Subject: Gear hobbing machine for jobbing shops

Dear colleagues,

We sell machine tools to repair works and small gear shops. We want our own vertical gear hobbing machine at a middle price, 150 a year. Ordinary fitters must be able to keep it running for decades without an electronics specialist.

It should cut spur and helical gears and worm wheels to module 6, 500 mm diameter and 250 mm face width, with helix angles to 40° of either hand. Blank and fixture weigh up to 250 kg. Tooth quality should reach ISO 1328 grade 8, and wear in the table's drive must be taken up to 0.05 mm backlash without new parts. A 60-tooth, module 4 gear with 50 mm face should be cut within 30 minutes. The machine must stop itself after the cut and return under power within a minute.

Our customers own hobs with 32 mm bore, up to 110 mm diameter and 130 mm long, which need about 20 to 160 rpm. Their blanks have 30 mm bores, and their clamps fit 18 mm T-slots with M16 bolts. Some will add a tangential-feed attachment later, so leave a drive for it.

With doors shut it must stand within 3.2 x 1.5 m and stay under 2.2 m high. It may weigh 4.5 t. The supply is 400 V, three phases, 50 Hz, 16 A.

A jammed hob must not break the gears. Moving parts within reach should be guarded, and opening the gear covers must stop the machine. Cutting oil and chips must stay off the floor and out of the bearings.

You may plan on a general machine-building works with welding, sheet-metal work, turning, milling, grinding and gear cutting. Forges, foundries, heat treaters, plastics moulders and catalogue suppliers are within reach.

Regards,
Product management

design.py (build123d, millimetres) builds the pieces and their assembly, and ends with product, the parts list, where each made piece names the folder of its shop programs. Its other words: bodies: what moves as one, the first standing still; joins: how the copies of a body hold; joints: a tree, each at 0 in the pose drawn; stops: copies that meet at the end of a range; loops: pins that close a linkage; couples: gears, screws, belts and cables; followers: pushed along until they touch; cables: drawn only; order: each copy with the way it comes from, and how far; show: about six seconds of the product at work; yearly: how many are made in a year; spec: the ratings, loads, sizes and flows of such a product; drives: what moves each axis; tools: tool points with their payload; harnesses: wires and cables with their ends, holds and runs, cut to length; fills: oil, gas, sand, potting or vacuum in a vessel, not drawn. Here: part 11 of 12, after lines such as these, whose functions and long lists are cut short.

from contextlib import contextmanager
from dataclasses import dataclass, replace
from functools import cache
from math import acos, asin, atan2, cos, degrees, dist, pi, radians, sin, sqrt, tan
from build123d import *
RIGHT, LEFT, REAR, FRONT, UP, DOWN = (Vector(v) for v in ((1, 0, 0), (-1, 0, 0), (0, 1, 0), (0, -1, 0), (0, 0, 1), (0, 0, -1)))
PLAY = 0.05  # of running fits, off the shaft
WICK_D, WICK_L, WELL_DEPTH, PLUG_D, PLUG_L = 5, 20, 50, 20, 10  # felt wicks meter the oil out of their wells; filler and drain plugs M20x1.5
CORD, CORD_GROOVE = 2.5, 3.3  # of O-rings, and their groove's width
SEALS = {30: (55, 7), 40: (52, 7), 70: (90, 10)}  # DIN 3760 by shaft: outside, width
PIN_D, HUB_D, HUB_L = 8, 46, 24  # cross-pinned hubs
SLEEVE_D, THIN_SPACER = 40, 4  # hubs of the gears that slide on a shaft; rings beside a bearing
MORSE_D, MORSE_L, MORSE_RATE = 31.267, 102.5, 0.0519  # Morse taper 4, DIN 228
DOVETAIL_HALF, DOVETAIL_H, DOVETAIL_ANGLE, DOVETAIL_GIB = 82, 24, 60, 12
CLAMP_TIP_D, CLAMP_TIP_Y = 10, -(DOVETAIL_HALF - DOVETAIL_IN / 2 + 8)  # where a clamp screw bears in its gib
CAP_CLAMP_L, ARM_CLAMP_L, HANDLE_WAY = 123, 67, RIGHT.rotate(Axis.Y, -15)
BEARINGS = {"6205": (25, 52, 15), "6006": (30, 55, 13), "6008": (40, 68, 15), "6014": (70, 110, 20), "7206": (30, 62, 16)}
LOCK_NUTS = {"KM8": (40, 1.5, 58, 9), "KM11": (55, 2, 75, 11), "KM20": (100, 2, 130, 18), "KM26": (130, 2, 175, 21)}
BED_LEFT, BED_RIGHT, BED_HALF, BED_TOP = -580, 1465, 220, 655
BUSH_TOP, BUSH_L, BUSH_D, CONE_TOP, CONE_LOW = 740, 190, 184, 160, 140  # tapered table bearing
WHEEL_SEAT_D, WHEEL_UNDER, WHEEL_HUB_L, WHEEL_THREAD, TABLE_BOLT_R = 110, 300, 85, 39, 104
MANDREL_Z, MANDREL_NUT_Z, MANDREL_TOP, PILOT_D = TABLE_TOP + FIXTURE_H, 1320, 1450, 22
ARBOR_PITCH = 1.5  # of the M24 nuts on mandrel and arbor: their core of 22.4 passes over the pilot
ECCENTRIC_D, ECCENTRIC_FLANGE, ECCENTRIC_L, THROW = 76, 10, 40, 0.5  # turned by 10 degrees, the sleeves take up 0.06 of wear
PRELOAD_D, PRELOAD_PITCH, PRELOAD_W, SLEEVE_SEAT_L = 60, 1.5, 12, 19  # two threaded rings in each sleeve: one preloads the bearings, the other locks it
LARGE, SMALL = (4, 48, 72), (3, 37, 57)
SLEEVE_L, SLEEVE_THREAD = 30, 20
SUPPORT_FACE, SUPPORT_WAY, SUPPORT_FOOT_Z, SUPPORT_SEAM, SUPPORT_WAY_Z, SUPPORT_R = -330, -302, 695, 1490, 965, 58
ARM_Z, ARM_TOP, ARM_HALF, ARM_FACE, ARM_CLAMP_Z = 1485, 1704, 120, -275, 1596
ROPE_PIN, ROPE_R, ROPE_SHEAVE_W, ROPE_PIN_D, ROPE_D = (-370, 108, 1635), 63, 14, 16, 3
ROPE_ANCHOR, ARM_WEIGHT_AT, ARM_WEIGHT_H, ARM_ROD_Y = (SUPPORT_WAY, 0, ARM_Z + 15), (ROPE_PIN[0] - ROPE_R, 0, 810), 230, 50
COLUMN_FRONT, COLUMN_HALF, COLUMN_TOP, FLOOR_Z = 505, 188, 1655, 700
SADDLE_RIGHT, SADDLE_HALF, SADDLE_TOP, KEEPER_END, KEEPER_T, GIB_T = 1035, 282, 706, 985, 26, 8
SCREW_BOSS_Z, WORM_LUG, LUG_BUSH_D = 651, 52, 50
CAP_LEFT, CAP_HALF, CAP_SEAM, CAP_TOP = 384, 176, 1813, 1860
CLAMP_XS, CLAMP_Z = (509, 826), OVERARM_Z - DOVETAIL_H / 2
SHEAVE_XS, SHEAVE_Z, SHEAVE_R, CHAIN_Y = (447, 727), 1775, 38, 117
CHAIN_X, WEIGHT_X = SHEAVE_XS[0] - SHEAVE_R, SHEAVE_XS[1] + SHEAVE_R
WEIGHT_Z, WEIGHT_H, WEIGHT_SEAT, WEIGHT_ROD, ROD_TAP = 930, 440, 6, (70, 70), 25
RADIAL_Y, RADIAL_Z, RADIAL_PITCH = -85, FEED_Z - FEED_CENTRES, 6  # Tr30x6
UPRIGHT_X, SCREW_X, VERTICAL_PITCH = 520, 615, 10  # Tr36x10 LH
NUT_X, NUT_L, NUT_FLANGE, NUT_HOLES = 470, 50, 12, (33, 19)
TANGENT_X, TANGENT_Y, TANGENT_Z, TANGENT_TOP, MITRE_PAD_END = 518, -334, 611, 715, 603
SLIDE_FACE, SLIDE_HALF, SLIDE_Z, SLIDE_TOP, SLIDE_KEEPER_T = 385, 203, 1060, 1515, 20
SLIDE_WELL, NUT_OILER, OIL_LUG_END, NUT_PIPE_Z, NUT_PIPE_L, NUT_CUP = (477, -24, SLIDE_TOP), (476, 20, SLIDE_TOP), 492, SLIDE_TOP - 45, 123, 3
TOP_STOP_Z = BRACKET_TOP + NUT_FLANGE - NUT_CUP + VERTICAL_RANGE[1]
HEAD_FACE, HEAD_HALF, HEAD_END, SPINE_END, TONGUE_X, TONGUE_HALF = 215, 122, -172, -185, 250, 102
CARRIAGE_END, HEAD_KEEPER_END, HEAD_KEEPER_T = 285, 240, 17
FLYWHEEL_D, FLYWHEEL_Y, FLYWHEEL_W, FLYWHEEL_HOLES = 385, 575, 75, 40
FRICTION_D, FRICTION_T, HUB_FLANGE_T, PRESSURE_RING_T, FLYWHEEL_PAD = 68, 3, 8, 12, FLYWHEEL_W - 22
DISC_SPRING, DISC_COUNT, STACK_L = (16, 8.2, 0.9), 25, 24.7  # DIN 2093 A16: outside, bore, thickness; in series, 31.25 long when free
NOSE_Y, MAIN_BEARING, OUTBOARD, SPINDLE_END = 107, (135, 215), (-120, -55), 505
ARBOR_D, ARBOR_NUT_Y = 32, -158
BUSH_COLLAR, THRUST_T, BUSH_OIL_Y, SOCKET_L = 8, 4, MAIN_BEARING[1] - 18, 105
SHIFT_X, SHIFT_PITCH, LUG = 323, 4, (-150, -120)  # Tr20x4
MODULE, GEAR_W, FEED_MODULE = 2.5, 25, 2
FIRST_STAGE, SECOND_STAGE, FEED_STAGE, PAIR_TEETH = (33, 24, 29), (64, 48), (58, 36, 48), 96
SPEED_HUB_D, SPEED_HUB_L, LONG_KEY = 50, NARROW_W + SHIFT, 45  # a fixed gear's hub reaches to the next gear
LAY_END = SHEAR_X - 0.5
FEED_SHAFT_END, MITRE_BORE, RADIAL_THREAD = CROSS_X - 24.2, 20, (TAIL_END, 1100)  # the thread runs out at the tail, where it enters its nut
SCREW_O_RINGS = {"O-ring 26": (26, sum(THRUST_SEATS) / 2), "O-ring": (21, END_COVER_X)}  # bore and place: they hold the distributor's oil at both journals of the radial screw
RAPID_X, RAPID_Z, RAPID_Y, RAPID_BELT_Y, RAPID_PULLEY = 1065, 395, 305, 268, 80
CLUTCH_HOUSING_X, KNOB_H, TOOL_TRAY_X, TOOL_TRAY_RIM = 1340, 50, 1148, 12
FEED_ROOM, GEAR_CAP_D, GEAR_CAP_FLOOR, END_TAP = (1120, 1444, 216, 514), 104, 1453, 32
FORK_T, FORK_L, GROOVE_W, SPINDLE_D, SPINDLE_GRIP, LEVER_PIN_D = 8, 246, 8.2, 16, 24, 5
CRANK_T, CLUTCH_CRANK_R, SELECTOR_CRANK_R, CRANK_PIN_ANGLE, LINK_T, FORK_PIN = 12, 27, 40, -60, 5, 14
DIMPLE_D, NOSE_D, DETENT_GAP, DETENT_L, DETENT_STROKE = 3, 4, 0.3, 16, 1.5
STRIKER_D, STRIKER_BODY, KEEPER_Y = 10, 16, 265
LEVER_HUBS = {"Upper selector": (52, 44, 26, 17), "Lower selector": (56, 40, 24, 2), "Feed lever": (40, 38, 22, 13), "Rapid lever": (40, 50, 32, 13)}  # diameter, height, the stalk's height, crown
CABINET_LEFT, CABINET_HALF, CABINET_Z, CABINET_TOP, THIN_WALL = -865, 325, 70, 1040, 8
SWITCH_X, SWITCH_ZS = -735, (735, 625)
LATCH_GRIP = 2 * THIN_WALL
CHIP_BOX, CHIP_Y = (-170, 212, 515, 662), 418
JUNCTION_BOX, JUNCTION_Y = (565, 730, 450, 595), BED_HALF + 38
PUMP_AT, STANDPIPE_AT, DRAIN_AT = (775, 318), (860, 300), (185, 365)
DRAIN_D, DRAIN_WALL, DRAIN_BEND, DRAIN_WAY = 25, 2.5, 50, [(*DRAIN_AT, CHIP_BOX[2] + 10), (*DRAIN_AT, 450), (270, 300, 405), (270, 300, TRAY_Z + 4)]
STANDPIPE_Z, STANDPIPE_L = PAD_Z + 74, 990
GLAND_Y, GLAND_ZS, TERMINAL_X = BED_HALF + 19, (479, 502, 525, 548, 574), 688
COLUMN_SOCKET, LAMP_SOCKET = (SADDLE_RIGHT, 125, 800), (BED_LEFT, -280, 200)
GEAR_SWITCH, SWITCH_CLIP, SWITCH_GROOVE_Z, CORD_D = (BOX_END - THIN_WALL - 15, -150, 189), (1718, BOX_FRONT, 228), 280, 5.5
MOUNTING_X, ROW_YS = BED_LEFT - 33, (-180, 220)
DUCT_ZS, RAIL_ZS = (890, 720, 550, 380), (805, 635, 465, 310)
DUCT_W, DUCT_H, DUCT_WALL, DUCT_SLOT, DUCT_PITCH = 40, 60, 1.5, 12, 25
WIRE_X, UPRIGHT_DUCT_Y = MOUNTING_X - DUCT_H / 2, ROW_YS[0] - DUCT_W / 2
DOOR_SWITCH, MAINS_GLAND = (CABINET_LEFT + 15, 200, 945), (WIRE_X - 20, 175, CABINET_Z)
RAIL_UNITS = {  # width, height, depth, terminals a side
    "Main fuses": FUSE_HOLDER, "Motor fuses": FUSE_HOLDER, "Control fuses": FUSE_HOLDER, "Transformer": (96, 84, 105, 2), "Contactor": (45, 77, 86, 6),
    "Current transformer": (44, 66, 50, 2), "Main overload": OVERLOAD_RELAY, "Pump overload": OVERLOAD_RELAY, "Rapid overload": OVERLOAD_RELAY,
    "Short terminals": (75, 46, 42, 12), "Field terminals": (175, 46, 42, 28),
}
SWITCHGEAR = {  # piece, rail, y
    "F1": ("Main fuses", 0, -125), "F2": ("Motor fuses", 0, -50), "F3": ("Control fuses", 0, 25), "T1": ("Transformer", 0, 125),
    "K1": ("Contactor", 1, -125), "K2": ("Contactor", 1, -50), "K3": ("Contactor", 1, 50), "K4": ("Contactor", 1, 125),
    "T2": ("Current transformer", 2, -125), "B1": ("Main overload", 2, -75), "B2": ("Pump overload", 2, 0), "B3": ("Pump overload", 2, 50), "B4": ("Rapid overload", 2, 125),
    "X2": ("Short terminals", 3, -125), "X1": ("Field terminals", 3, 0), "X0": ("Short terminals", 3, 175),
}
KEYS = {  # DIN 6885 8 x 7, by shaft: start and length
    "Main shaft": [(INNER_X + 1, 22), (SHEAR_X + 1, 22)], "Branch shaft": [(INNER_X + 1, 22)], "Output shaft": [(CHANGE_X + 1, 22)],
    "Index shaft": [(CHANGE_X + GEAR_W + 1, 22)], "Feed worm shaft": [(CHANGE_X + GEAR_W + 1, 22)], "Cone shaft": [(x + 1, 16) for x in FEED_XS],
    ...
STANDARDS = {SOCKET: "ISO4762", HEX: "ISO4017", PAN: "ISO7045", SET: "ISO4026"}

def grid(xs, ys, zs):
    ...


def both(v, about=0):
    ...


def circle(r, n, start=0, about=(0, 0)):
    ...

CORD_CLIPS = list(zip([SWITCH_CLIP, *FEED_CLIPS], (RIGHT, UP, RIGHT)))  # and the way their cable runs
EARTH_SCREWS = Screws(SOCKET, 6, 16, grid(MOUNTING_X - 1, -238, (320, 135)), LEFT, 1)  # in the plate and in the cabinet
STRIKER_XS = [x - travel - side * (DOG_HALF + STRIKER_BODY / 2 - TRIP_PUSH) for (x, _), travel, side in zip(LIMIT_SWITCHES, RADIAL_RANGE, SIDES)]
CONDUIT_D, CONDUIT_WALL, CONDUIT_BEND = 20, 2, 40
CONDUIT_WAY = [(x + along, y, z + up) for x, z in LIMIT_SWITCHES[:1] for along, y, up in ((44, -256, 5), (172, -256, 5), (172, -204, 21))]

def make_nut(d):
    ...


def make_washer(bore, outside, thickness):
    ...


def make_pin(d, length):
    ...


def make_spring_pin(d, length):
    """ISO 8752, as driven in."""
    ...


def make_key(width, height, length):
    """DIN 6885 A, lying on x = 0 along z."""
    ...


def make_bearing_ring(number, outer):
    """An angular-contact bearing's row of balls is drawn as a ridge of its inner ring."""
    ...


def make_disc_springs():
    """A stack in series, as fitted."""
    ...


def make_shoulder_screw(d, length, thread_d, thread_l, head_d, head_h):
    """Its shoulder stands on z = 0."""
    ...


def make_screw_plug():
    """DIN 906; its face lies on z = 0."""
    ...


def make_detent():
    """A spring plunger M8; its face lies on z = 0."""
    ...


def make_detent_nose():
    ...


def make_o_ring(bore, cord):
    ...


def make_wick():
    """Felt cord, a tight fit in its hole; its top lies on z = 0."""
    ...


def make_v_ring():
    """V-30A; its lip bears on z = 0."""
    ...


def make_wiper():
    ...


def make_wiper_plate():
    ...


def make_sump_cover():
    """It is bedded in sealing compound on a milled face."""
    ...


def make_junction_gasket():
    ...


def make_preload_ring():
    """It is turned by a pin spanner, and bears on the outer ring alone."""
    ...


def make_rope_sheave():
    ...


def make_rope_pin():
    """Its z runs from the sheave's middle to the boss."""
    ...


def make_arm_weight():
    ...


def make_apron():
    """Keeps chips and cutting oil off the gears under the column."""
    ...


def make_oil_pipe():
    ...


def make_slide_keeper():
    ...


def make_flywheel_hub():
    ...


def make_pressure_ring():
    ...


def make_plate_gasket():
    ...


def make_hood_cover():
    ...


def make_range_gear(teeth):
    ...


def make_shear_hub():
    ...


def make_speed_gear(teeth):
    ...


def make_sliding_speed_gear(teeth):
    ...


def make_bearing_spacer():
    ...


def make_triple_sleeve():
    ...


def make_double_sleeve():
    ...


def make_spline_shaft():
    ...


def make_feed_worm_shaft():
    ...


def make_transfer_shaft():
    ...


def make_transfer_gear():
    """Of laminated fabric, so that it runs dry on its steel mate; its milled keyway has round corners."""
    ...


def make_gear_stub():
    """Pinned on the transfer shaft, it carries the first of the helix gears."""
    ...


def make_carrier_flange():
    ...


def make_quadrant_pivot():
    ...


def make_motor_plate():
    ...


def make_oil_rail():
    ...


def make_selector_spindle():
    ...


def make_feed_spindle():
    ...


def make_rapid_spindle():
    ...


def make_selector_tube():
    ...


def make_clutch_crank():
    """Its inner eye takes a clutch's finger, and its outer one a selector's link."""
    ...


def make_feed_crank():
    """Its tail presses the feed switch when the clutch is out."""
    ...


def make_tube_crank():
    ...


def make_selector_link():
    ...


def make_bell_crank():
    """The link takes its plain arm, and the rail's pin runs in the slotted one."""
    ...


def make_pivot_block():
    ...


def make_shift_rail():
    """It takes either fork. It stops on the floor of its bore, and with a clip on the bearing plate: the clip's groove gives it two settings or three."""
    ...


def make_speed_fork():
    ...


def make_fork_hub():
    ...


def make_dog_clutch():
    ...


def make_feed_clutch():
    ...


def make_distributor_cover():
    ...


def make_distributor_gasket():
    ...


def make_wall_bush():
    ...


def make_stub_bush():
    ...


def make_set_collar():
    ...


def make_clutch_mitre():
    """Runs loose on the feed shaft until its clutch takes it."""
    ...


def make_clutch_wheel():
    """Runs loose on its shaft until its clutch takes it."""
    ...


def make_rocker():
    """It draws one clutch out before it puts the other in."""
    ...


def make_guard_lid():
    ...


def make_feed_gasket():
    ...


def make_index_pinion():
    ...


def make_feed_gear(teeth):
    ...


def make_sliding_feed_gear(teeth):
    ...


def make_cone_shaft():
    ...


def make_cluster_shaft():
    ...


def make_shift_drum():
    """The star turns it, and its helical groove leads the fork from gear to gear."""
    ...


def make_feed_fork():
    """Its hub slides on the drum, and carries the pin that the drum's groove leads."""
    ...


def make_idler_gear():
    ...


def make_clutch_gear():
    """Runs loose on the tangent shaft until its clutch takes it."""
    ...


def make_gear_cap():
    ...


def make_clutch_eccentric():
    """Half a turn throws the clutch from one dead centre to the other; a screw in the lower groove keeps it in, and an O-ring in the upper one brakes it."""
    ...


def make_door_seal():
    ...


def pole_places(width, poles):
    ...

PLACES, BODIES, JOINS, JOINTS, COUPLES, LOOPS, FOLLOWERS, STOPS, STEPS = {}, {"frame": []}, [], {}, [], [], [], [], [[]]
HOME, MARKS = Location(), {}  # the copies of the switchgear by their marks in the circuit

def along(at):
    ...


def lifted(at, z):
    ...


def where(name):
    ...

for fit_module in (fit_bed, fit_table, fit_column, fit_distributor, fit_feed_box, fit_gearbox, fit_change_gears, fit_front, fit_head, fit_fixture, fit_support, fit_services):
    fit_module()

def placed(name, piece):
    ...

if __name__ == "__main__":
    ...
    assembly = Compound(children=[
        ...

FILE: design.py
        *placed("Large washer M12", make_washer(13, 37, 3)),  # Large washer M12
        *placed("Nut M12", make_nut(12)),  # Nut M12
        *placed("Lever pin", make_spring_pin(LEVER_PIN_D, 30)),  # Lever pin
        *placed("O-ring", make_o_ring(21, CORD)),  # O-ring
        *placed("Link screw", make_shoulder_screw(8, LINK_T + 0.2, 6, 5, 13, 3.1)),  # Link screw
        *placed("Pivot screw", make_shoulder_screw(12, 30.2, 10, 10, 18, 8)),  # Pivot screw
        *placed("Wall bush", make_wall_bush()),  # Wall bush
        *placed("Key 8x7x32", make_key(8, 7, 32)),  # Key 8x7x32
        *placed("Dog clutch", make_dog_clutch()),  # Dog clutch
        *placed("Set collar", make_set_collar()),  # Set collar
        *placed("Rocker", make_rocker()),  # Rocker
        *placed("Dowel 8x20", make_pin(8, 20)),  # Dowel 8x20
        *placed("Clutch wheel", make_clutch_wheel()),  # Clutch wheel
        *placed("Clutch mitre", make_clutch_mitre()),  # Clutch mitre
        *placed("Clutch crank", make_clutch_crank()),  # Clutch crank
        *placed("Detent", make_detent()),  # Detent
        *placed("Detent nose", make_detent_nose()),  # Detent nose
        *placed("Rapid spindle", make_rapid_spindle()),  # Rapid spindle
        *placed("Distributor gasket", make_distributor_gasket()),  # Distributor gasket
        *placed("Distributor cover", make_distributor_cover()),  # Distributor cover
        *placed("Stub bush", make_stub_bush()),  # Stub bush
        *placed("Bearing 6205 inner", make_bearing_ring("6205", False)),  # Bearing 6205 inner
        *placed("Bearing 6205 outer", make_bearing_ring("6205", True)),  # Bearing 6205 outer
        *placed("Idler gear", make_idler_gear()),  # Idler gear
        *placed("Dowel 25x40", make_pin(25, 40)),  # Dowel 25x40
        *placed("Index pinion", make_index_pinion()),  # Index pinion
        *placed("Bearing spacer", make_bearing_spacer()),  # Bearing spacer
        *placed("Feed gear 58", make_feed_gear(58)),  # Feed gear 58
        *placed("Feed gear 48", make_feed_gear(48)),  # Feed gear 48
        *placed("Cone shaft", make_cone_shaft()),  # Cone shaft
        *placed("Triple sleeve", make_triple_sleeve()),  # Triple sleeve
        *placed("Sliding feed gear 48", make_sliding_feed_gear(48)),  # Sliding feed gear 48
        *placed("Sliding feed gear 38", make_sliding_feed_gear(38)),  # Sliding feed gear 38
        *placed("Cluster shaft", make_cluster_shaft()),  # Cluster shaft

        *placed("Key 8x7x16", make_key(8, 7, 16)),  # Key 8x7x16
        *placed("Feed fork", make_feed_fork()),  # Feed fork
        *placed("Shift drum", make_shift_drum()),  # Shift drum
        *placed("Clutch gear", make_clutch_gear()),  # Clutch gear
        *placed("Gear cap", make_gear_cap()),  # Gear cap
        *placed("Feed gasket", make_feed_gasket()),  # Feed gasket
        *placed("Clutch eccentric", make_clutch_eccentric()),  # Clutch eccentric
        *placed("Oil rail", make_oil_rail()),  # Oil rail
        *placed("Feed worm shaft", make_feed_worm_shaft()),  # Feed worm shaft
        *placed("Feed clutch", make_feed_clutch()),  # Feed clutch
        *placed("Transfer shaft", make_transfer_shaft()),  # Transfer shaft
        *placed("Gear stub", make_gear_stub()),  # Gear stub
        *placed("Feed spindle", make_feed_spindle()),  # Feed spindle
        *placed("Spline shaft", make_spline_shaft()),  # Spline shaft
        *placed("Sliding speed gear 67", make_sliding_speed_gear(67)),  # Sliding speed gear 67
        *placed("Sliding speed gear 72", make_sliding_speed_gear(72)),  # Sliding speed gear 72
        *placed("Sliding speed gear 63", make_sliding_speed_gear(63)),  # Sliding speed gear 63
        *placed("Double sleeve", make_double_sleeve()),  # Double sleeve
        *placed("Sliding speed gear 48", make_sliding_speed_gear(48)),  # Sliding speed gear 48
        *placed("Sliding speed gear 32", make_sliding_speed_gear(32)),  # Sliding speed gear 32
        *placed("Speed gear 29", make_speed_gear(29)),  # Speed gear 29
        *placed("Speed gear 24", make_speed_gear(24)),  # Speed gear 24
        *placed("Speed gear 33", make_speed_gear(33)),  # Speed gear 33
        *placed("Speed gear 64", make_speed_gear(64)),  # Speed gear 64
        *placed("Fork hub", make_fork_hub()),  # Fork hub
        *placed("Speed fork", make_speed_fork()),  # Speed fork
        *placed("Plate gasket", make_plate_gasket()),  # Plate gasket
        *placed("Pivot block", make_pivot_block()),  # Pivot block
        *placed("Bell crank", make_bell_crank()),  # Bell crank
        *placed("Selector link", make_selector_link()),  # Selector link
        *placed("Tube crank", make_tube_crank()),  # Tube crank
        *placed("Selector tube", make_selector_tube()),  # Selector tube
        *placed("Selector spindle", make_selector_spindle()),  # Selector spindle
        *placed("Quadrant pivot", make_quadrant_pivot()),  # Quadrant pivot
        *placed("Feed gear 36", make_feed_gear(36)),  # Feed gear 36
        *placed("Sliding feed gear 60", make_sliding_feed_gear(60)),  # Sliding feed gear 60
        *placed("Slide keeper", make_slide_keeper()),  # Slide keeper
        *placed("Wiper", make_wiper()),  # Wiper
        *placed("Wiper plate", make_wiper_plate()),  # Wiper plate
        *placed("Shift rail", make_shift_rail()),  # Shift rail
        *placed("Dowel 8x50", make_pin(8, 50)),  # Dowel 8x50
        *placed("Sump cover", make_sump_cover()),  # Sump cover
        *placed("Junction gasket", make_junction_gasket()),  # Junction gasket
        *placed("Rope sheave", make_rope_sheave()),  # Rope sheave
        *placed("Rope pin", make_rope_pin()),  # Rope pin
        *placed("Arm weight", make_arm_weight()),  # Arm weight
        *placed("Apron", make_apron()),  # Apron
        *placed("Wick", make_wick()),  # Wick
        *placed("V-ring", make_v_ring()),  # V-ring
        *placed("Screw plug", make_screw_plug()),  # Screw plug
        *placed("Oil pipe", make_oil_pipe()),  # Oil pipe
        *placed("Range gear 25", make_range_gear(25)),  # Range gear 25
        *placed("Range gear 50", make_range_gear(50)),  # Range gear 50
        *placed("Shear hub", make_shear_hub()),  # Shear hub
        *placed("Carrier flange", make_carrier_flange()),  # Carrier flange
        *placed("Transfer gear", make_transfer_gear()),  # Transfer gear
        *placed("Guard lid", make_guard_lid()),  # Guard lid
        *placed("Hood cover", make_hood_cover()),  # Hood cover
        *placed("Door seal", make_door_seal()),  # Door seal
        *placed("Feed crank", make_feed_crank()),  # Feed crank
        *placed("Bearing 7206 inner", make_bearing_ring("7206", False)),  # Bearing 7206 inner
        *placed("Bearing 7206 outer", make_bearing_ring("7206", True)),  # Bearing 7206 outer
        *placed("Preload ring", make_preload_ring()),  # Preload ring
        *placed("Speed gear 48", make_speed_gear(48)),  # Speed gear 48
        *placed("Key 8x7x45", make_key(8, 7, LONG_KEY)),  # Key 8x7x45
        *placed("O-ring 26", make_o_ring(26, CORD)),  # O-ring 26
        *placed("Flywheel hub", make_flywheel_hub()),  # Flywheel hub
        *placed("Friction disc", make_washer(HUB_D + 0.5, FRICTION_D, FRICTION_T)),  # Friction disc
        *placed("Pressure ring", make_pressure_ring()),  # Pressure ring
        *placed("Disc springs", make_disc_springs()),  # Disc springs
        *placed("Motor plate", make_motor_plate()),  # Motor plate
        *placed("Dowel 12x60", make_pin(12, 60)),  # Dowel 12x60
    ])


# ---------------------------------------------------------------- Materials and bought parts

GREEN, WHITE, BLACK, BRIGHT, GREASED, OILED, BRONZE = "#5cb09f paint", "#d6d7dd paint", "black paint", "steel", "#a89274 steel", "#7d6350 steel", "bronze"
IRON, STEEL, MILD, GEAR_STEEL = "cast iron", "steel C45", "mild steel S235", "case-hardening steel 16MnCr5"
MADE = {
    ("cast iron GJL-300", GREEN): "Bed, Hob column, Support column, Riser, Overarm, Hob slide, Hob head",
    (IRON, GREEN): "Worm cover, Wheel cover, Bed cover, Junction box, Junction lid, Chip box, Chip drawer, Trough, Support arm, Column cap, Back cover, Control box, Mitre box, Tangent housing, Gear cover, Bearing cap, End plate, Window frame",
    (MILD, GREEN): "Seal carrier, Drain pipe, Saddle keeper, Slide keeper, Sheave pin, Tangent cap, Pipe post, Coolant pipe, Switch conduit",
    (IRON, WHITE): "Gearbox, Hood, Drip tray, Distributor, Distributor lid, Feed box, Feed cover, Clutch housing, Cabinet, Upper selector, Lower selector, Feed lever, Rapid lever, Selector flange, Gear cap",
    ("aluminium A356", WHITE): "Gear door, Hood cover, Cabinet door, Rapid guard",
    ("aluminium A356", BLACK): "Belt guard",
    (MILD, WHITE): "Bearing plate, Distributor cover",
    (MILD, BRIGHT): "Quadrant, Rocker, Clutch crank, Feed crank, Tube crank, Bell crank, Selector link, Pivot block, Speed fork, Feed fork, Fork hub, Oil rail, Oil pipe, Trip strap",
    (IRON, BLACK): "Sump lid, Fixture, Handwheel, Motor bracket, Counterweight, Arm weight",
    (MILD, BLACK): "Shelf, Sump cover, Motor plate, Rapid bracket, Lifting bar, Standpipe",
    (STEEL, "blackened steel"): "Cap clamp, Arm clamp, Clamp handle, Lever stalk, Short stalk, Bar clamp, Striker",
    (IRON, OILED): "Table, Table spindle, Wheel centre, Carriage, Outboard bearing, Flywheel, Carrier, Sheave, Rope sheave, Input pulley, Motor pulley, Rapid pulley, Saddle gib, Slide gib, Support way, Arm gib",
    (STEEL, OILED): "Flywheel hub, Pressure ring, Upper head keeper, Lower head keeper, Case ring, Spindle cap, Hand dial, Arm stop, Trip rod, Trip bracket, Trip dog, Trip collar, Bar dog, Tangent shaft, Tangent pinion",
    (STEEL, BRIGHT): "Worm shaft, Guide rod, Rope pin, Vertical screw, Radial screw, Hand shaft, Hand link, Collar, Drawbar, Shift screw, Shift dial, "
    "Gear spacer, Carrier flange, Carrier shaft, Stud sleeve, Feed shaft, Cross shaft, Cover handle, Swivel worm, Eccentric sleeve, Preload ring, Set collar, Bearing spacer, Quadrant pivot, Gear stub, "
    "Transfer shaft, Feed worm shaft, Cone shaft, Shift drum, Clutch eccentric, Selector spindle, Selector tube, Feed spindle, Rapid spindle, Shift rail, Star hub",
    (STEEL, GREASED): "Coupling, Index shaft, Tangent upright, Swivel scale, Setting pointer, Trip bar",
    (GEAR_STEEL, GREASED): "Mandrel, Hob spindle, Hob arbor, Arbor sleeve, Thrust washer",
    ("alloy steel 42CrMo4", BRIGHT): "Main shaft, Upright shaft, Centre shaft, Lay shaft, Input shaft, Branch shaft, Output shaft, Change gear 36, Change gear 48, Change gear 72, Range gear 25, Range gear 50, Shear hub, Tangent worm, Spline shaft, Cluster shaft, Triple sleeve, Double sleeve, "
    "Index pinion, Idler gear, Clutch gear, Dog clutch, Feed clutch, " + ", ".join(f"Feed gear {z}, Sliding feed gear {PAIR_TEETH - z}" for z in FEED_STAGE),
    ("nitriding steel 31CrMoV9", BRIGHT): "Index worm, Sliding worm, Feed worm, Large sliding mitre, Small sliding mitre, Screw mitre, Bull gear",  # flanks and splines keep their size
    (GEAR_STEEL, BRIGHT): "Large mitre, Small mitre, Planet mitre, Pinion shaft, Clutch mitre, "
    + ", ".join(f"Speed gear {z}, Sliding speed gear {PAIR_TEETH - z}" for z in FIRST_STAGE + SECOND_STAGE),
    ("bronze CuSn12", BRONZE): "Table bush, Index wheel, Support bush, Mitre bush, Radial nut, Vertical nut, Feed wheel, Clutch wheel, Carrier wheel, Swivel wheel, Worm bush, Tangent wheel, Spindle bush, Outboard bush, Stud bush, "
    "Lug bush, Sheave bush, Shift nut, Wall bush, Stub bush",
    ("rubber NBR", "black rubber"): "Worm gasket, Junction gasket, Wheel gasket, Window gasket, Plate gasket, Feed gasket, Distributor gasket",
    ("felt", "felt"): "Wiper",
    ("phenolic laminate", "#6b4226 plastic"): "Transfer gear",
    ("steel DC01", GREEN): "Wiper plate, Apron",
    ("steel DC01", WHITE): "Guard lid",
    (MILD, "blackened steel"): "Trip handle",
    ("galvanised steel DX51D", "zinc steel"): "Mounting plate",
    ("stainless steel 304", "stainless steel"): "Button panel, Vernier",
    ("aluminium 5052-H32", "aluminium"): "Type plate",
    ("aluminium 5052-H32", "#3a3832 paint"): "Number plate, Feed plate, Rating plate, Speed plate, Lever plate, Setting dial",
    ("brass C260", "brass"): "Chip screen",
    ("acrylic", "clear"): "Window",
}


def thread(d, pitch, start, end, male=True):
    start, end = ([0, 0, p] if isinstance(p, (int, float)) else list(p) for p in (start, end))
    return {"male": male, "d": d, "pitch": pitch, "from": start, "to": end}


def bought(name, finish=BRIGHT, material="steel", grams=None, *threads):
    return {"bought": name, "finish": finish, "material": material, **({"grams": grams} if grams else {}), **({"threads": list(threads)} if threads else {})}


MAIN_MOTOR, RAPID_MOTOR = "three-phase motor IEC 112M B5 400 V 4 kW 1440 rpm", "three-phase motor IEC 80 B3 400 V 0.75 kW 1400 rpm"
LAMP, LATCH, CAM_SWITCH, AMMETER = "gooseneck machine lamp 24 V 40 W", "quarter-turn latch M22 with wing knob", "rotary cam switch 400 V 25 A with lever", "moving-iron ammeter 72 x 72, 15 A"
LIMIT_SWITCH, PLUNGER_SWITCH = "pre-wired limit switch with roller plunger 400 V 6 A", "roller plunger limit switch M18 24 V 4 A"
DETENT = "spring plunger M8 with round nose, 30 N"
OUTLET = Vector(STANDPIPE_AT) - Vector(PUMP_AT)
PIECES = {name: {"folder": name.lower().replace(" ", "_"), "material": material, "finish": finish} for (material, finish), names in MADE.items() for name in names.split(", ")}
PIECES["Trough"]["inside"] = "#d8382f paint"
PIECES |= {name: {"bought": f"{STANDARDS[kind]} {size}"} for name in PLACES for kind, _, size in [name.rpartition(" ")] if kind in STANDARDS}
PIECES |= {f"Bearing {number} {ring}": {"bought": f"BEARING {number}"} for number in BEARINGS for ring in ("inner", "outer")}
PIECES |= {f"Bearing {number} {ring}": bought(name) for ring in ("inner", "outer") for number, name in (
    ("6006", "deep-groove ball bearing 6006-2RS, sealed and greased"), ("7206", "angular-contact ball bearing 7206 B"), ("51106", "thrust ball bearing 51106"))}
PIECES |= {f"Lock nut {size}": bought(f"lock nut {size} DIN 981", BRIGHT, "steel", None, thread(d, pitch, 0, width, False)) for size, (d, pitch, _, width) in LOCK_NUTS.items()}
PIECES |= {name: bought(f"parallel key DIN 6885 A {name[4:]}") for name in PLACES if name.startswith("Key ")}
PIECES |= {name: {"bought": f"ISO2338 {name[6:]}"} for name in PLACES if name.startswith("Dowel ")}
PIECES |= {f"Eye bolt M{d}": bought(f"eye bolt DIN 580 M{d}", finish, "steel", None, thread(d, pitch, 0, -1.5 * d)) for d, pitch, finish in ((10, 1.5, GREEN), (30, 3.5, OILED))}
PIECES |= {f"Ball knob {d}": bought(f"ball knob DIN 319 {d} M{m}", "black plastic", "bakelite", None, thread(m, pitch, 0, -0.42 * d, False)) for d, m, pitch in ((25, 8, 1.25), (36, 10, 1.5))}
PIECES |= {name: bought(f"{name.lower()} 22 mm 24 V", finish, "steel", 70, thread(22, 1, 0, -12)) for name, finish in (("Push button", "chrome"), ("Stop button", "#8c1c28 plastic"), ("Signal lamp", "#c9a878 plastic"))}
PIECES |= {name: {"bought": standard} for name, standard in {
    "Planet pin": "ISO2338 16x100", **{name: f"ORING {bore}x{CORD}" for name, (bore, _) in SCREW_O_RINGS.items()},
    "Nut M8": "ISO4032 M8", "Nut M12": "ISO4032 M12", "Nut M16": "ISO4032 M16", "Nut M20": "ISO4032 M20", "Washer M16": "ISO7089 M16", "Washer M20": "ISO7089 M20", "Case plug": "ISO4026 M12x12", "E-clip": "DIN6799 12"}.items()}
PIECES |= {
    "Cross pin": bought("spring pin ISO 8752 8x45", "blackened steel", "spring steel"),
    **{f"Shaft seal {d}": bought(f"radial shaft seal DIN 3760 A {d}x{outside}x{width} NBR", "black rubber", "rubber NBR") for d, (outside, width) in SEALS.items()},
    "T-bolt": bought("T-slot bolt DIN 787 M16x18x75", "blackened steel", "steel", None, thread(16, 2, 30, 75)),
    "Collar nut": bought("collar nut M24x1.5", BRIGHT, "steel", None, thread(24, ARBOR_PITCH, 0, 27, False)),
    "Oiler": bought("ball oiler M8", GREEN, "steel", None, thread(8, 1.25, 0, -8)),
    "Oil cup": bought("lidded oiler M8", GREEN, "steel", None, thread(8, 1.25, 0, -8)),
    "Chain": bought("roller chain ISO 606 083, 12.7 x 4.88, with anchor bolt M10", BRIGHT, "steel", None, thread(10, 1.5, 0, -16)),
    "Wheel handle": bought("machine handle DIN 39 32 M10", "blackened steel", "steel", None, thread(10, 1.5, 0, -14)),
    "Clutch knob": bought("star knob DIN 6336 K 50 M12", "black plastic", "bakelite", None, thread(12, 1.75, 0, 20, False)),
    "Main motor": bought(MAIN_MOTOR, BLACK, IRON, 48000),
    "Main motor shaft": bought(MAIN_MOTOR),
    "Rapid motor": bought(RAPID_MOTOR, BLACK, IRON, 15000),
    "Rapid motor shaft": bought(RAPID_MOTOR),
    "Main belt": bought("banded V-belt 2 x SPZ 1387", "black rubber", "rubber"),
    "Rapid belt": bought("V-belt SPZ 1060", "black rubber", "rubber"),
    "Oil unit": bought("lubrication unit, tank 9 l, gear pump 3 l/min 2 bar, 400 V 180 W", BLACK, "steel", 16000),
    "Oil filter": bought("edge filter G1/4 with cleaning handle", WHITE, IRON, 1500),
    "Sight glass": bought("oil flow sight glass M55x2", "#30343c plastic", "steel", 250, thread(55, 2, 0, -22)),
    "Coolant pump": bought("immersion coolant pump 25 l/min, 400 V 120 W", BLACK, IRON, 9000, thread(21, 1.814, OUTLET + UP * 74, OUTLET + UP * 90, False)),
    "Coolant cock": bought("angle valve G1/2 with hose tail", GREEN, "brass", 300, thread(21, 1.814, (-4, 0, 0), (-24, 0, 0), False)),
    "Elbow": bought("malleable iron elbow G1/2", GREEN, IRON, None, thread(21, 1.814, (15, 0, 0), (27, 0, 0), False)),
    "Limit switch": bought(LIMIT_SWITCH, GREEN, "aluminium", 900, thread(CONDUIT_D, 1.5, (44, -36, 5), (54, -36, 5), False)),
    "Long plunger": bought(LIMIT_SWITCH, GREASED),
    "Short plunger": bought(LIMIT_SWITCH, GREASED),
    "Plunger switch": bought(PLUNGER_SWITCH, BRIGHT, "steel", 90, thread(18, 1, 0, -20)),
    "Switch plunger": bought(PLUNGER_SWITCH),
    "T-nut": bought("T-slot nut DIN 508 M5x6", "blackened steel", "steel", None, thread(5, 0.8, (-2, 0, 0), (-10, 0, 0), False)),
    "Small pin": bought("spring pin ISO 8752 4x20", "blackened steel", "spring steel"),
    "Rail": bought("top-hat rail EN 60715 35 x 7.5", "zinc steel"),
    **{name: bought("slotted wiring duct 40 x 60", "grey plastic", "PVC") for name in ("Duct", "Upright duct")},
    "Duct lid": bought("clip-on lid for wiring duct 40", "grey plastic", "PVC"),
    **{name: bought(rating, f"{colour} plastic", "nylon", grams) for name, rating, colour, grams in (
        ("Main fuses", "three-pole fuse holder 10 x 38, 500 V, fuses 12 A aM", "white", 190),
        ("Motor fuses", "three-pole fuse holder 10 x 38, 500 V, fuses 4 A aM", "white", 190),
        ("Control fuses", "three-pole fuse holder 10 x 38, 500 V, fuses 1 A, 1 A and 4 A", "white", 190),
        ("Transformer", "control transformer 400 V to 24 V 160 VA with rail clip", "black", 2600),
        ("Contactor", "three-pole contactor 400 V 12 A AC-3, coil 24 V AC, 1 NO and 1 NC", "grey", 330),
        ("Current transformer", "wound current transformer 15 A to 1 A with rail clip", "black", 250),
        ("Main overload", "thermal overload relay 400 V 7 to 10 A with rail clip", "grey", 160),
        ("Pump overload", "thermal overload relay 400 V 0.4 to 0.63 A with rail clip", "grey", 160),
        ("Rapid overload", "thermal overload relay 400 V 1.6 to 2.5 A with rail clip", "grey", 160),
        ("Short terminals", "rail terminal block, 12 ways, 4 mm2 500 V 32 A", "#c9b98f", 90),
        ("Field terminals", "rail terminal block, 28 ways, 4 mm2 500 V 32 A", "#c9b98f", 280))},
    "Ammeter": bought(AMMETER, "black plastic", "bakelite", 200) | {"inside": "#e6dfd0 plastic"},
    "Cam switch": bought(CAM_SWITCH, "black plastic", "steel", 350, *(thread(4, 0.7, *grid(x, y, (-THIN_WALL, -THIN_WALL - 8)), False) for x in both(38) for y in both(16))),
    "Switch lever": bought(CAM_SWITCH, "black plastic", "bakelite", 90),
    "Latch body": bought(LATCH, "chrome", "zinc", None, thread(22, 1.5, 0, -THIN_WALL)),
    "Latch knob": bought(LATCH, "chrome", "zinc", None, thread(6, 1, -1, -LATCH_GRIP - 3.8, False)),
    "Latch tongue": bought("latch tongue 45 mm", "zinc steel"),
    "Large washer M12": bought("large washer ISO 7093 12", "zinc steel"),
    "Sealing cap 55": bought("sealing cap DIN 443 55", "zinc steel"),
    "Screw plug": bought("screw plug DIN 906 M20x1.5", "blackened steel", "steel", None, thread(PLUG_D, 1.5, 0, -PLUG_L)),
    "Wick": bought("felt wick, round, 5.5 x 20", "felt", "felt"),
    "V-ring": bought("V-ring seal V-30A NBR", "black rubber", "rubber NBR"),
    "Friction disc": bought("friction disc for slip hubs 68 x 46.5 x 3", "#4a4038 plastic", "bakelite"),
    "Disc springs": bought(f"{DISC_COUNT} disc springs DIN 2093 A16 in series, 1 kN as fitted", "blackened steel", "spring steel"),
    "Door seal": bought("self-adhesive cellular rubber seal strip 10 x 3", "black rubber", "foam"),
    "Lever pin": bought("spring pin ISO 8752 5x30", "blackened steel", "spring steel"),
    "Link screw": bought("shoulder screw DIN 923 M6x5", BRIGHT, "steel", None, thread(6, 1, 0, -5)),
    "Pivot screw": bought("shoulder screw 12x30 with short thread M10x10", BRIGHT, "steel", None, thread(10, 1.5, 0, -10)),
    "Detent": bought(DETENT, "blackened steel", "steel", None, thread(8, 1.25, 0, -DETENT_L)),
    "Detent nose": bought(DETENT),
    "Button nut": bought("ring nut M22x1", "zinc steel", "steel", None, thread(22, 1, 0, 5, False)),
    "Gland": bought("conduit gland M20x1.5", "chrome", "brass", None, thread(20, 1.5, 0, -6)),
    "Large gland": bought("conduit gland M25x1.5", "chrome", "brass", None, thread(25, 1.5, 0, -6)),
    "Small gland": bought("cable gland M16x1.5", "chrome", "brass", None, thread(16, 1.5, 0, -6)),
    "Cable clip": bought("P-clip DIN 3016 10 x 12", "zinc steel"),
    "Cord clip": bought("P-clip DIN 3016 6 x 12", "zinc steel"),
    "Hose tail": bought("hose tail G1/2", "zinc steel", "steel", None, thread(21, 1.814, 0, -14, False)),
    "Terminal block": bought("three-deck terminal block 2.5 mm2 500 V 24 A", "grey plastic", "nylon", 120),
    "Column socket": bought("panel socket M23, 12 poles", "chrome", "brass", None, thread(25, 1.5, 0, -THIN_WALL)),
    "Lamp socket": bought("panel socket M12, 4 poles", "chrome", "brass", None, thread(16, 1.5, 0, -THIN_WALL)),
    "Hose nipple": bought("hose nipple M14x1.5", "zinc steel", "steel", None, thread(14, 1.5, 0, -10)),
    "Lamp stand": bought(LAMP, BLACK, "steel", 1300) | {"inside": "white paint"},
}
# Turned threads, and those by which made pieces screw together: (diameter, pitch, from, to, male)
for name, threads in {
    "Radial screw": [(30, RADIAL_PITCH, *RADIAL_THREAD)], "Radial nut": [(30, RADIAL_PITCH, -NUT_FLANGE, NUT_L, False)],
    "Vertical screw": [(36, VERTICAL_PITCH, FLOOR_Z + 60, TOP_STOP_Z), (12, 1.75, TOP_STOP_Z - END_TAP, TOP_STOP_Z, False)], "Oil pipe": [(6, 1, 0, 12)], "Hob slide": [(6, 1, *grid((OIL_LUG_END, OIL_LUG_END - 13), NUT_OILER[1], NUT_PIPE_Z), False)],
    "Vertical nut": [(36, VERTICAL_PITCH, NUT_CUP - NUT_FLANGE, NUT_L, False)],
    "Eccentric sleeve": [(PRELOAD_D, PRELOAD_PITCH, SLEEVE_SEAT_L, ECCENTRIC_L, False)], "Preload ring": [(PRELOAD_D, PRELOAD_PITCH, 2 * PRELOAD_PITCH, PRELOAD_W)],
    "Shift screw": [(20, SHIFT_PITCH, -103, -8)], "Shift nut": [(20, SHIFT_PITCH, 0, LUG[1] - LUG[0], False)],
    "Table spindle": [(100, 2, WHEEL_UNDER - WHEEL_THREAD, WHEEL_UNDER - 2), (130, 2, BUSH_TOP - BUSH_L - 47, BUSH_TOP - BUSH_L - 2)],
    "Mandrel": [(24, ARBOR_PITCH, MANDREL_NUT_Z - MANDREL_Z + 2 * ARBOR_PITCH, MANDREL_NUT_Z - MANDREL_Z + 32), (16, 2, -MORSE_L, 32 - MORSE_L, False)],
    "Hob spindle": [(55, 2, MAIN_BEARING[1] + BUSH_COLLAR + 2, MAIN_BEARING[1] + 36)], "Pinion shaft": [(20, 2.5, FLYWHEEL_Y + FLYWHEEL_W - 1, FLYWHEEL_Y + FLYWHEEL_W + 31)],
    "Large sliding mitre": [(SLEEVE_D, 1.5, LARGE[1] + SLEEVE_L + 1, LARGE[1] + SLEEVE_L + SLEEVE_THREAD)],
    **{name: [(SLEEVE_D, 1.5, z + SLEEVE_L, z + SLEEVE_L + SLEEVE_THREAD)] for name, z in (("Small sliding mitre", SMALL[1]), ("Screw mitre", SMALL[1]), ("Sliding worm", WORM_LUG))},
    **{name: [(21, 1.814, 0, 20), (21, 1.814, length - 20, length)] for name, length in (("Coolant pipe", 100), ("Standpipe", STANDPIPE_L))},  # G1/2
    "Drain pipe": [(DRAIN_D, 1.5, DRAIN_WAY[0], Vector(DRAIN_WAY[0]) + DOWN * 12)], "Chip box": [(DRAIN_D, 1.5, *grid(*DRAIN_AT, (CHIP_BOX[2], CHIP_BOX[2] + 11)), False)],
    "Switch conduit": [(CONDUIT_D, 1.5, CONDUIT_WAY[0], Vector(CONDUIT_WAY[0]) + RIGHT * 12)],
    "Striker": [(STRIKER_D, 1.5, -20, -3)], "Saddle keeper": [(STRIKER_D, 1.5, *grid(x, 0, both(KEEPER_T / 2)), False) for x in STRIKER_XS],
    "Tangent wheel": [(6, 1, TANGENT_X - 433, TANGENT_X - 415, False)],
    **{name: [(16, 2, 9, reach - 26), (10, 1.5, *(UP * reach + HANDLE_WAY * r for r in (0, 14)), False)] for name, reach in (("Cap clamp", CAP_CLAMP_L), ("Arm clamp", ARM_CLAMP_L))}, "Clamp handle": [(10, 1.5, -11, -3)],
    "Column cap": [(16, 2, *grid(x, (CLAMP_TIP_Y - 9, -CAP_HALF - 6), CLAMP_Z), False) for x in CLAMP_XS],
    "Support arm": [(16, 2, *grid(SUPPORT_WAY - DOVETAIL_H / 2, (CLAMP_TIP_Y - 9, -ARM_HALF - 6), ARM_CLAMP_Z), False)],
    "Guide rod": [(12, 1.75, -20, -3.5)], "Hob column": [(12, 1.75, *grid(WEIGHT_X + WEIGHT_ROD[0], y, (FLOOR_Z, FLOOR_Z - ROD_TAP + 3)), False) for y in both(WEIGHT_ROD[1])],
    "Bed": [(12, 1.75, *grid(ARM_WEIGHT_AT[0], y, (BED_TOP, BED_TOP - ROD_TAP + 3)), False) for y in both(ARM_ROD_Y)],
    "Drawbar": [(16, 2, NOSE_Y + MORSE_L - 26, NOSE_Y + MORSE_L + 14)], "Hob arbor": [(16, 2, NOSE_Y + MORSE_L - 36, NOSE_Y + MORSE_L, False), (24, ARBOR_PITCH, ARBOR_NUT_Y - 28, ARBOR_NUT_Y)],
    "Cover handle": [(10, 1.5, -12, -3)], "Back cover": [(10, 1.5, (0, 0, 178), (14, 0, 178), False)],
    "Setting pointer": [(10, 1.5, -14, -3)], "Upper head keeper": [(10, 1.5, *grid((HEAD_FACE - HEAD_KEEPER_T, HEAD_FACE), -161, 104), False)],
    "Lever stalk": [(10, 1.5, -12, -3), (10, 1.5, 81, 90)], "Short stalk": [(10, 1.5, -12, -3), (8, 1.25, 30.5, 37)], "Clutch eccentric": [(12, 1.75, KNOB_H + 3.6, KNOB_H + 18)],
    **{name: [(20, 2.5, KEYS[name][-1][0] + width + 5, KEYS[name][-1][0] + width + 23)] for width, names in (
        (GEAR_W, "Main shaft, Output shaft, Index shaft, Feed worm shaft, Cluster shaft, Carrier shaft, Gear stub"), (28, "Input shaft")) for name in names.split(", ")},
    **{name: [(12, 1.75, end - END_TAP, end, False)] for name, end in (("Transfer shaft", RAPID_BELT_Y), ("Lay shaft", LAY_END), ("Tangent shaft", GEAR_CAP_FLOOR + PLAY))},
    "Star hub": [(10, 1.5, (13 * x, 13 * y, 36), (29 * x, 29 * y, 36), False) for x, y in circle(1, 4)] + [(10, 1.5, 28, 48, False)],
    **{name: [(10, 1.5, (d / 2 - 6, 0, z), (d / 2 + 10, 0, z), False)] for name, (d, _, z, _) in LEVER_HUBS.items()},
}.items():
    PIECES[name]["threads"] = [thread(*t) for t in threads]

# Supplies: 400 V, three phases, 16 A from the shop through the main switch; 24 V, 160 VA from the control transformer.
# Main motor 9 A, rapid motor 2 A (reversing), oil pump 0.6 A, coolant pump 0.4 A: a contactor and an overload relay each, and a conduit from the junction box.
# Buttons, lamps, ammeter and the slide's switch: one conduit from the junction box to the column. The switches of trip rod, feed lever and gear door: through the bed. Lamp: its own cord.
# Control: overload relays, the cabinet's door switch S0 and the gear door's S10 give READY (lamp H1); stop button S1 cuts all coils; S3 latches the oil pump K2 (lamp H2), and nothing runs without it.
# S2 latches the main drive K1 through slide switch S7 and depth switch S8; S4 inches it. S5 and S6 hold the rapid contactors K3 and K4, which lock each other out,
# while the trip rod holds S9 closed and the feed lever, thrown out, S11: the rapid motor never meets the feed's self-locking worm.
CHAINS = [{"d": 6, "finish": BRIGHT, "through": [
    ["vertical", [CHAIN_X, y, SLIDE_TOP + 145], list(UP)], ["radial", [CHAIN_X, y, SHEAVE_Z], list(UP)], *[["radial", [x, y, SHEAVE_Z + SHEAVE_R], list(RIGHT)] for x in SHEAVE_XS],
    ["radial", [WEIGHT_X, y, SHEAVE_Z], list(DOWN)], ["counterweight", [WEIGHT_X, y, WEIGHT_Z + WEIGHT_H - WEIGHT_SEAT + 38], list(DOWN)]]} for y in both(CHAIN_Y)]
WIRE_ROPE = {"d": ROPE_D, "finish": BRIGHT, "through": [
    ["support arm", list(Vector(ROPE_ANCHOR) + (-2, 0, 4)), list(UP)],
    *[["frame", [x, 0, z], list(way)] for (x, z), way in zip(circle(ROPE_R, 4, 0, ROPE_PIN[::2]), (UP, LEFT, DOWN))],
    ["arm weight", list(Vector(ARM_WEIGHT_AT) + UP * (ARM_WEIGHT_H + 38)), list(DOWN)]]}
MOTOR_AMPS = {"Coolant pump": 0.4, "Oil unit": 0.6, "Main motor": 9, "Rapid motor": 2}  # in the order of their glands
END_LENGTHS = {"ferrule": 5, "screw": 2, "solder": 1, "ring M6": 11}
PHASES = (("U", "brown"), ("V", "black"), ("W", "grey"), ("PE", "green-yellow"))
CONTROL_NETS = ("READY", "0V", "STOP", "START", "RAPID", "RAPID UP", "RAPID DOWN", "OIL ON", "TRIP", "METER K", "METER L", "PE")


def end(on, by, at, out, **more):
    return {"on": on, "by": by, "at": list(at), "out": list(out), **more}


def route(*points):
    return [list(p) for p in points]


def conduit(name, gland, unit, length, points, kind, cores, bore=10):
    """A cable from the junction box's terminals through a gland, and on in flexible conduit."""
    z = GLAND_ZS[gland - 1]
    pins = {str(k + 1): [TERMINAL_X, GLAND_Y + (0, -8, 8)[k // 4], z + 5 * (k % 4 - 1.5)] for k in range(len(cores))}
    return {
        "name": name, "after": "Standpipe-1",
        "ends": {"box": end("Terminal block-1", "ferrule", (TERMINAL_X, GLAND_Y, z), RIGHT, pins=pins), "unit": unit},
        "holds": {"gland": {"by": "Large gland-1" if bore > 10 else f"Gland-{gland}", "at": [JUNCTION_BOX[1] + 6, GLAND_Y, z], "along": list(RIGHT)}},
        "runs": [["box", JUNCTION_BOX[1] + 1 - TERMINAL_X, "gland"], {"via": ["gland", length, *points, "unit"], "cover": f"grey conduit {bore}"}],
        "cables": [{"kind": kind, "d": 8, "from": "box", "to": "unit", "cores": [[net, pin, pin, colour, amps] for pin, (net, colour, amps) in zip(pins, cores)]}],
    }


def motor_conduit(name, at, out, length, *points):
    cores = [(phase, colour, 0) if phase == "PE" else (f"{name} {phase}", colour, MOTOR_AMPS[name]) for phase, colour in PHASES]
    return conduit(name, list(MOTOR_AMPS).index(name) + 1, end(f"{name}-1", "lead", at, out), length, route(*points), "4x1.5 cable", cores)


def hose(name, d, start, finish, length, *points):
    return {"name": name, "ends": {"a": end(start[0], "fitting", *start[1:]), "b": end(finish[0], "fitting", *finish[1:])},
            "runs": [["a", length, *route(*points), "b"]], "cables": [{"kind": "black rubber hose", "d": d, "from": "a", "to": "b"}]}


def nipple(number):
    at = where(name := f"Hose nipple-{number}")
    return name, lifted(at, 18).position, along(at)


def terminals(on, at, out, row, pins, width, by="ferrule"):
    """An end whose pins stand in a row."""
    return end(on, by, at, out, pins={str(pin): list(Vector(at) + row * x) for pin, x in zip(pins, pole_places(width, len(pins)))})


def wires(ends, kind, amps, nets):
    """The wires of nets that go from pin to pin; an end's name begins with its unit's mark."""
    pins = {f"{name.split()[0]}.{pin}": f"{name}.{pin}" for name, e in ends.items() for pin in e.get("pins", "1")}
    return [[net, pins[a], pins[b], kind, amps] for net, chain in nets.items() for a, b in zip(chain.split(), chain.split()[1:])]


def dressed(nodes, first, *rest, radius=8, **more):
    """A run that is bent by hand from one end or breakout through points to another."""
    way = [Vector(nodes[p]["at"]) + Vector(nodes[p].get("out", (0, 0, 0))) * END_LENGTHS.get(nodes[p].get("by"), 0) if isinstance(p, str) else Vector(p) for p in (first, *rest)]
    legs = [b - a for a, b in zip(way, way[1:])]
    corners_cut = sum(2 * tan(turn / 2) - turn for turn in (radians(a.get_angle(b)) for a, b in zip(legs, legs[1:])))
    return {"via": [first, round(sum(leg.length for leg in legs) - radius * corners_cut, 1), *route(*rest[:-1]), rest[-1]], "dressed": True, **more}

def rail_end(mark, side, pins, shift=0):
    piece, rail, y = SWITCHGEAR[mark]
    width, height, _, poles = RAIL_UNITS[piece]
    return terminals(MARKS[mark], (WIRE_X, y + shift, RAIL_ZS[rail] + side * height / 2), UP * side, REAR, pins, width / poles * len(pins))


def cabinet_harness():
    ends = {f"{mark} {k + 1}": rail_end(mark, 1, range(4 * k + 1, 4 * k + 5), (k - groups // 2) * DUCT_PITCH) for mark, groups in (("X1", 7), ("X2", 3)) for k in range(groups)} | {"X0": rail_end("X0", 1, "5678")}
    for marks, top, bottom in (("F1 F2 F3", "1 3 5", "2 4 6"), ("T1", "P1 P2", "S1 S2"), ("T2", "P1 S1", "P2 S2"), ("K1 K2 K3 K4", "1 3 5 13 21 A1", "2 4 6 14 22 A2"), ("B1 B2 B3 B4", "1 3 5 95", "2 4 6 96")):
        for mark in marks.split():
            ends |= {f"{mark} top": rail_end(mark, 1, top.split()), f"{mark} foot": rail_end(mark, -1, bottom.split())}
    ends["S0"] = terminals(MARKS["door switch"], Vector(DOOR_SWITCH) + RIGHT * 50, RIGHT, REAR, (13, 14), 10)
    rows = {z: sorted((e["at"][1], name) for name, e in ends.items() if abs(e["at"][2] - z) < 80) for z in DUCT_ZS}
    ends |= {f"Q{k + 1}": terminals(f"Cam switch-{k + 1}", (SWITCH_X + 30, -285, z), RIGHT, REAR, "123456", 48) for k, z in enumerate(SWITCH_ZS)}
    ends |= {mark: end(MARKS[mark], "ring M6", (MOUNTING_X, y, z), out, row=list(LEFT)) for mark, out, (_, y, z) in zip(("E1", "E2"), (UP, REAR), EARTH_SCREWS.seats)}
    ends["X3"] = terminals("Lamp socket-1", Vector(LAMP_SOCKET) + LEFT * THIN_WALL, LEFT, REAR, "13", 10, "solder")
    holds, runs, last = {}, [], ["X3", (WIRE_X, *LAMP_SOCKET[1:]), (WIRE_X, UPRIGHT_DUCT_Y, LAMP_SOCKET[2] + 30)]

    def branch(source, name, y, z, way, duct):
        holds[name] = {"at": [WIRE_X, y, z], "along": list(way)}
        runs.append(dressed(ends | holds, *source, name, **({"in": duct} if len(source) == 1 else {})))
        return [name]

    for z, name in sorted([(z, "") for z in DUCT_ZS] + [(410, "E1"), (610, "Q2"), (735, "Q1")]):
        if z < DUCT_ZS[0]:
            last = branch(last, f"to {name or z}", UPRIGHT_DUCT_Y, z - (20 if name else 35), UP, "Upright duct-1")
        source = [*last, (WIRE_X, UPRIGHT_DUCT_Y, z)]
        if name:
            near = Vector(ends[name]["at"]) + Vector(ends[name]["out"]) * 55 + LEFT * 8
            runs.append(dressed(ends | holds, *source, (WIRE_X, near.Y, z), *[near] * name.startswith("E"), name))
        for k, (y, unit) in enumerate(rows.get(z, [])):
            if k % (3 if z == DUCT_ZS[0] else 4) == 0 and k + 1 < len(rows[z]):
                source = branch(source, f"to {unit}", y - 20, z, REAR, f"Duct-{DUCT_ZS.index(z) + 1}")
            runs.append(dressed(ends | holds, *source, (WIRE_X, y, z), *[(WIRE_X, y, DOOR_SWITCH[2])] * (unit == "S0"), unit))
    stud_z = ends["E2"]["at"][2]
    runs.append(dressed(ends | holds, "E2", (MOUNTING_X - 2, UPRIGHT_DUCT_Y, stud_z), (WIRE_X, UPRIGHT_DUCT_Y, stud_z + 20), f"to {DUCT_ZS[-1]}"))
    heavy, light, out = {}, {"9L1": "F3.2 T1.P1", "9L2": "F3.4 T1.P2"}, {net: f"X1.{17 + k}" for k, net in enumerate(CONTROL_NETS)}
    for k, (phase, _) in enumerate(PHASES[:3], 1):
        a, b = 2 * k - 1, 2 * k
        heavy |= {f"L{k}": f"X0.{k + 4} Q1.{a}", f"1L{k}": f"Q1.{b} F1.{a} F2.{a}" + f" F3.{a}" * (k < 3), f"2L{k}": f"F1.{b} K1.{a}", f"3L{k}": f"K1.{b} B1.{a}", f"Main motor {phase}": f"B1.{b} X1.{8 + k}"}
        light |= {f"5L{k}": f"F2.{b} K2.{a} K3.{a} K4.{a}", f"6L{k}": f"K2.{b} B2.{a} Q2.{a}", f"7L{k}": f"Q2.{b} B3.{a}", f"8L{k}": f"K4.{8 - b} K3.{b} B4.{a}"}
        light |= {f"Coolant pump {phase}": f"B3.{b} X1.{k}", f"Oil unit {phase}": f"B2.{b} X1.{4 + k}", f"Rapid motor {phase}": f"B4.{b} X1.{12 + k}"}
    heavy |= {"3L1": "K1.2 T2.P1", "4L1": "T2.P2 B1.1"}
    control = {
        "24V RAW": "T1.S1 F3.5", "24V": "X3.1 F3.6 B1.95", "B1 OK": "B1.96 B2.95", "B2 OK": "B2.96 B3.95", "B3 OK": "B3.96 B4.95", "B4 OK": "B4.96 S0.13", "SHUT": "S0.14 X2.7", "READY": "X2.8",
        "STOP": "K2.13", "OIL ON": "X2.4 K2.14 K2.A1", "TRIP": "X2.1", "RUN": "X2.2 K1.13", "START": "K1.14 K1.A1", "IN RANGE": "X2.5 X2.9", "RAPID": "X2.10", "RAPID UP": "K4.21", "RAPID DOWN": "K3.21",
        "UP COIL": "K4.22 K3.A1", "DOWN COIL": "K3.22 K4.A1", "METER K": "T2.S1", "METER L": "T2.S2", "0V": "X3.3 T1.S2 K1.A2 K2.A2 K3.A2 K4.A2",
    }
    earth = {"PE": f"E2.1 E1.1 X0.8 X1.4 X1.8 X1.12 X2.3 X1.16 X2.6 {out['PE']}", "0V>PE": f"{out['0V']} {out['PE']}"}
    return {"name": "Cabinet", "after": MARKS["E2"], "ends": ends, "holds": holds, "runs": runs, "wires": [
        *wires(ends, "2.5 mm2 black", 9, heavy), *wires(ends, "1.5 mm2 black", 2, light), *wires(ends, "2.5 mm2 green-yellow", 0, earth),
        *wires(ends, "0.75 mm2 red", 2, {net: f"{chain} {out.get(net, '')}" for net, chain in control.items()})]}


def bed_harness():
    """From the cabinet's terminals under the oil bath and through the ribs to the junction box."""
    pins = [[TERMINAL_X - 22, GLAND_Y + (0, -8, 8)[k // 4], z + 5 * (k % 4 - 1.5)] for z, count in zip(GLAND_ZS, (4, 4, 4, 4, 12)) for k in range(count)]
    ends = {"X1": rail_end("X1", -1, range(1, 29)), "X4": end("Terminal block-1", "ferrule", (TERMINAL_X - 22, GLAND_Y, GLAND_ZS[2]), LEFT, pins={str(k): at for k, at in enumerate(pins, 1)})}
    cores = [(phase, "1.5 mm2 green-yellow", 0) if phase == "PE" else (f"{name} {phase}", f"{2.5 if amps > 5 else 1.5} mm2 black", amps) for name, amps in MOTOR_AMPS.items() for phase, _ in PHASES]
    cores += [(net, "0.75 mm2 " + ("green-yellow" if net == "PE" else "red"), 1) for net in CONTROL_NETS]
    holds = {"in": {"at": [BED_LEFT - 10, 0, 205], "along": list(RIGHT)}, "out": {"at": [625, 183, 410], "along": list(UP)}}
    way = [(-480, 0, 205), (-380, 0, 130), (330, 0, 130), (520, 0, 188), (660, 10, 188), (720, 90, 200), (660, 170, 260), (625, 183, 340)]
    return {"name": "Bed", "after": MARKS["E2"], "ends": ends, "holds": holds, "wires": [[net, f"X1.{k}", f"X4.{k}", kind, amps] for k, (net, kind, amps) in enumerate(cores, 1)], "runs": [
        dressed(ends | holds, "X1", (WIRE_X, 0, 205), "in", radius=20), {"via": ["in", 1730, *route(*way), "out"], "cover": "grey conduit 23"},
        dressed(ends | holds, "out", (625, 183, 520), (620, GLAND_Y, GLAND_ZS[2]), "X4", radius=20)]}


def switch_harness(name, pins, switch, nets, length, *way):
    """A cable from the cabinet's terminals through the bed to a switch."""
    middle = (pins[0] + pins[-1]) / 2
    width, _, _, poles = RAIL_UNITS["Short terminals"]
    ends = {"X2": rail_end("X2", -1, pins, (middle - (poles + 1) / 2) * width / poles), "switch": switch}
    y, lane = ends["X2"]["at"][1], 4 * middle - 58
    way = [(WIRE_X - 10, y + 10, 220), (WIRE_X, lane - 10, 195), (-560, lane, 190), (-380, lane, 118), (330, lane, 118), *way]
    holds = {f"clip {k}": {"by": f"Cord clip-{k}", "at": list(Vector(at) + FRONT * (1 + CORD_D / 2)), "along": list(run)} for k, (at, run) in enumerate(CORD_CLIPS, 1) if f"clip {k}" in way}
    return {"name": name, "after": MARKS["E2"], "ends": ends, "holds": holds, "runs": [["X2", length, *(list(p) if isinstance(p, (tuple, Vector)) else p for p in way), "switch"]],
            "cables": [{"kind": f"{len(pins)}x0.75 cable", "d": 5.7 if "PE" in nets else CORD_D, "from": "X2", "to": "switch",
                        "cores": [[*core, 1] for core in zip(nets, ends["X2"]["pins"], switch["pins"], ("brown", "black", "green-yellow"))]}]}


def limit_switch_end(number, at, out):
    return terminals(f"Limit switch-{number}", at, out, UP, (13, 14, "PE"), 8, "lead")
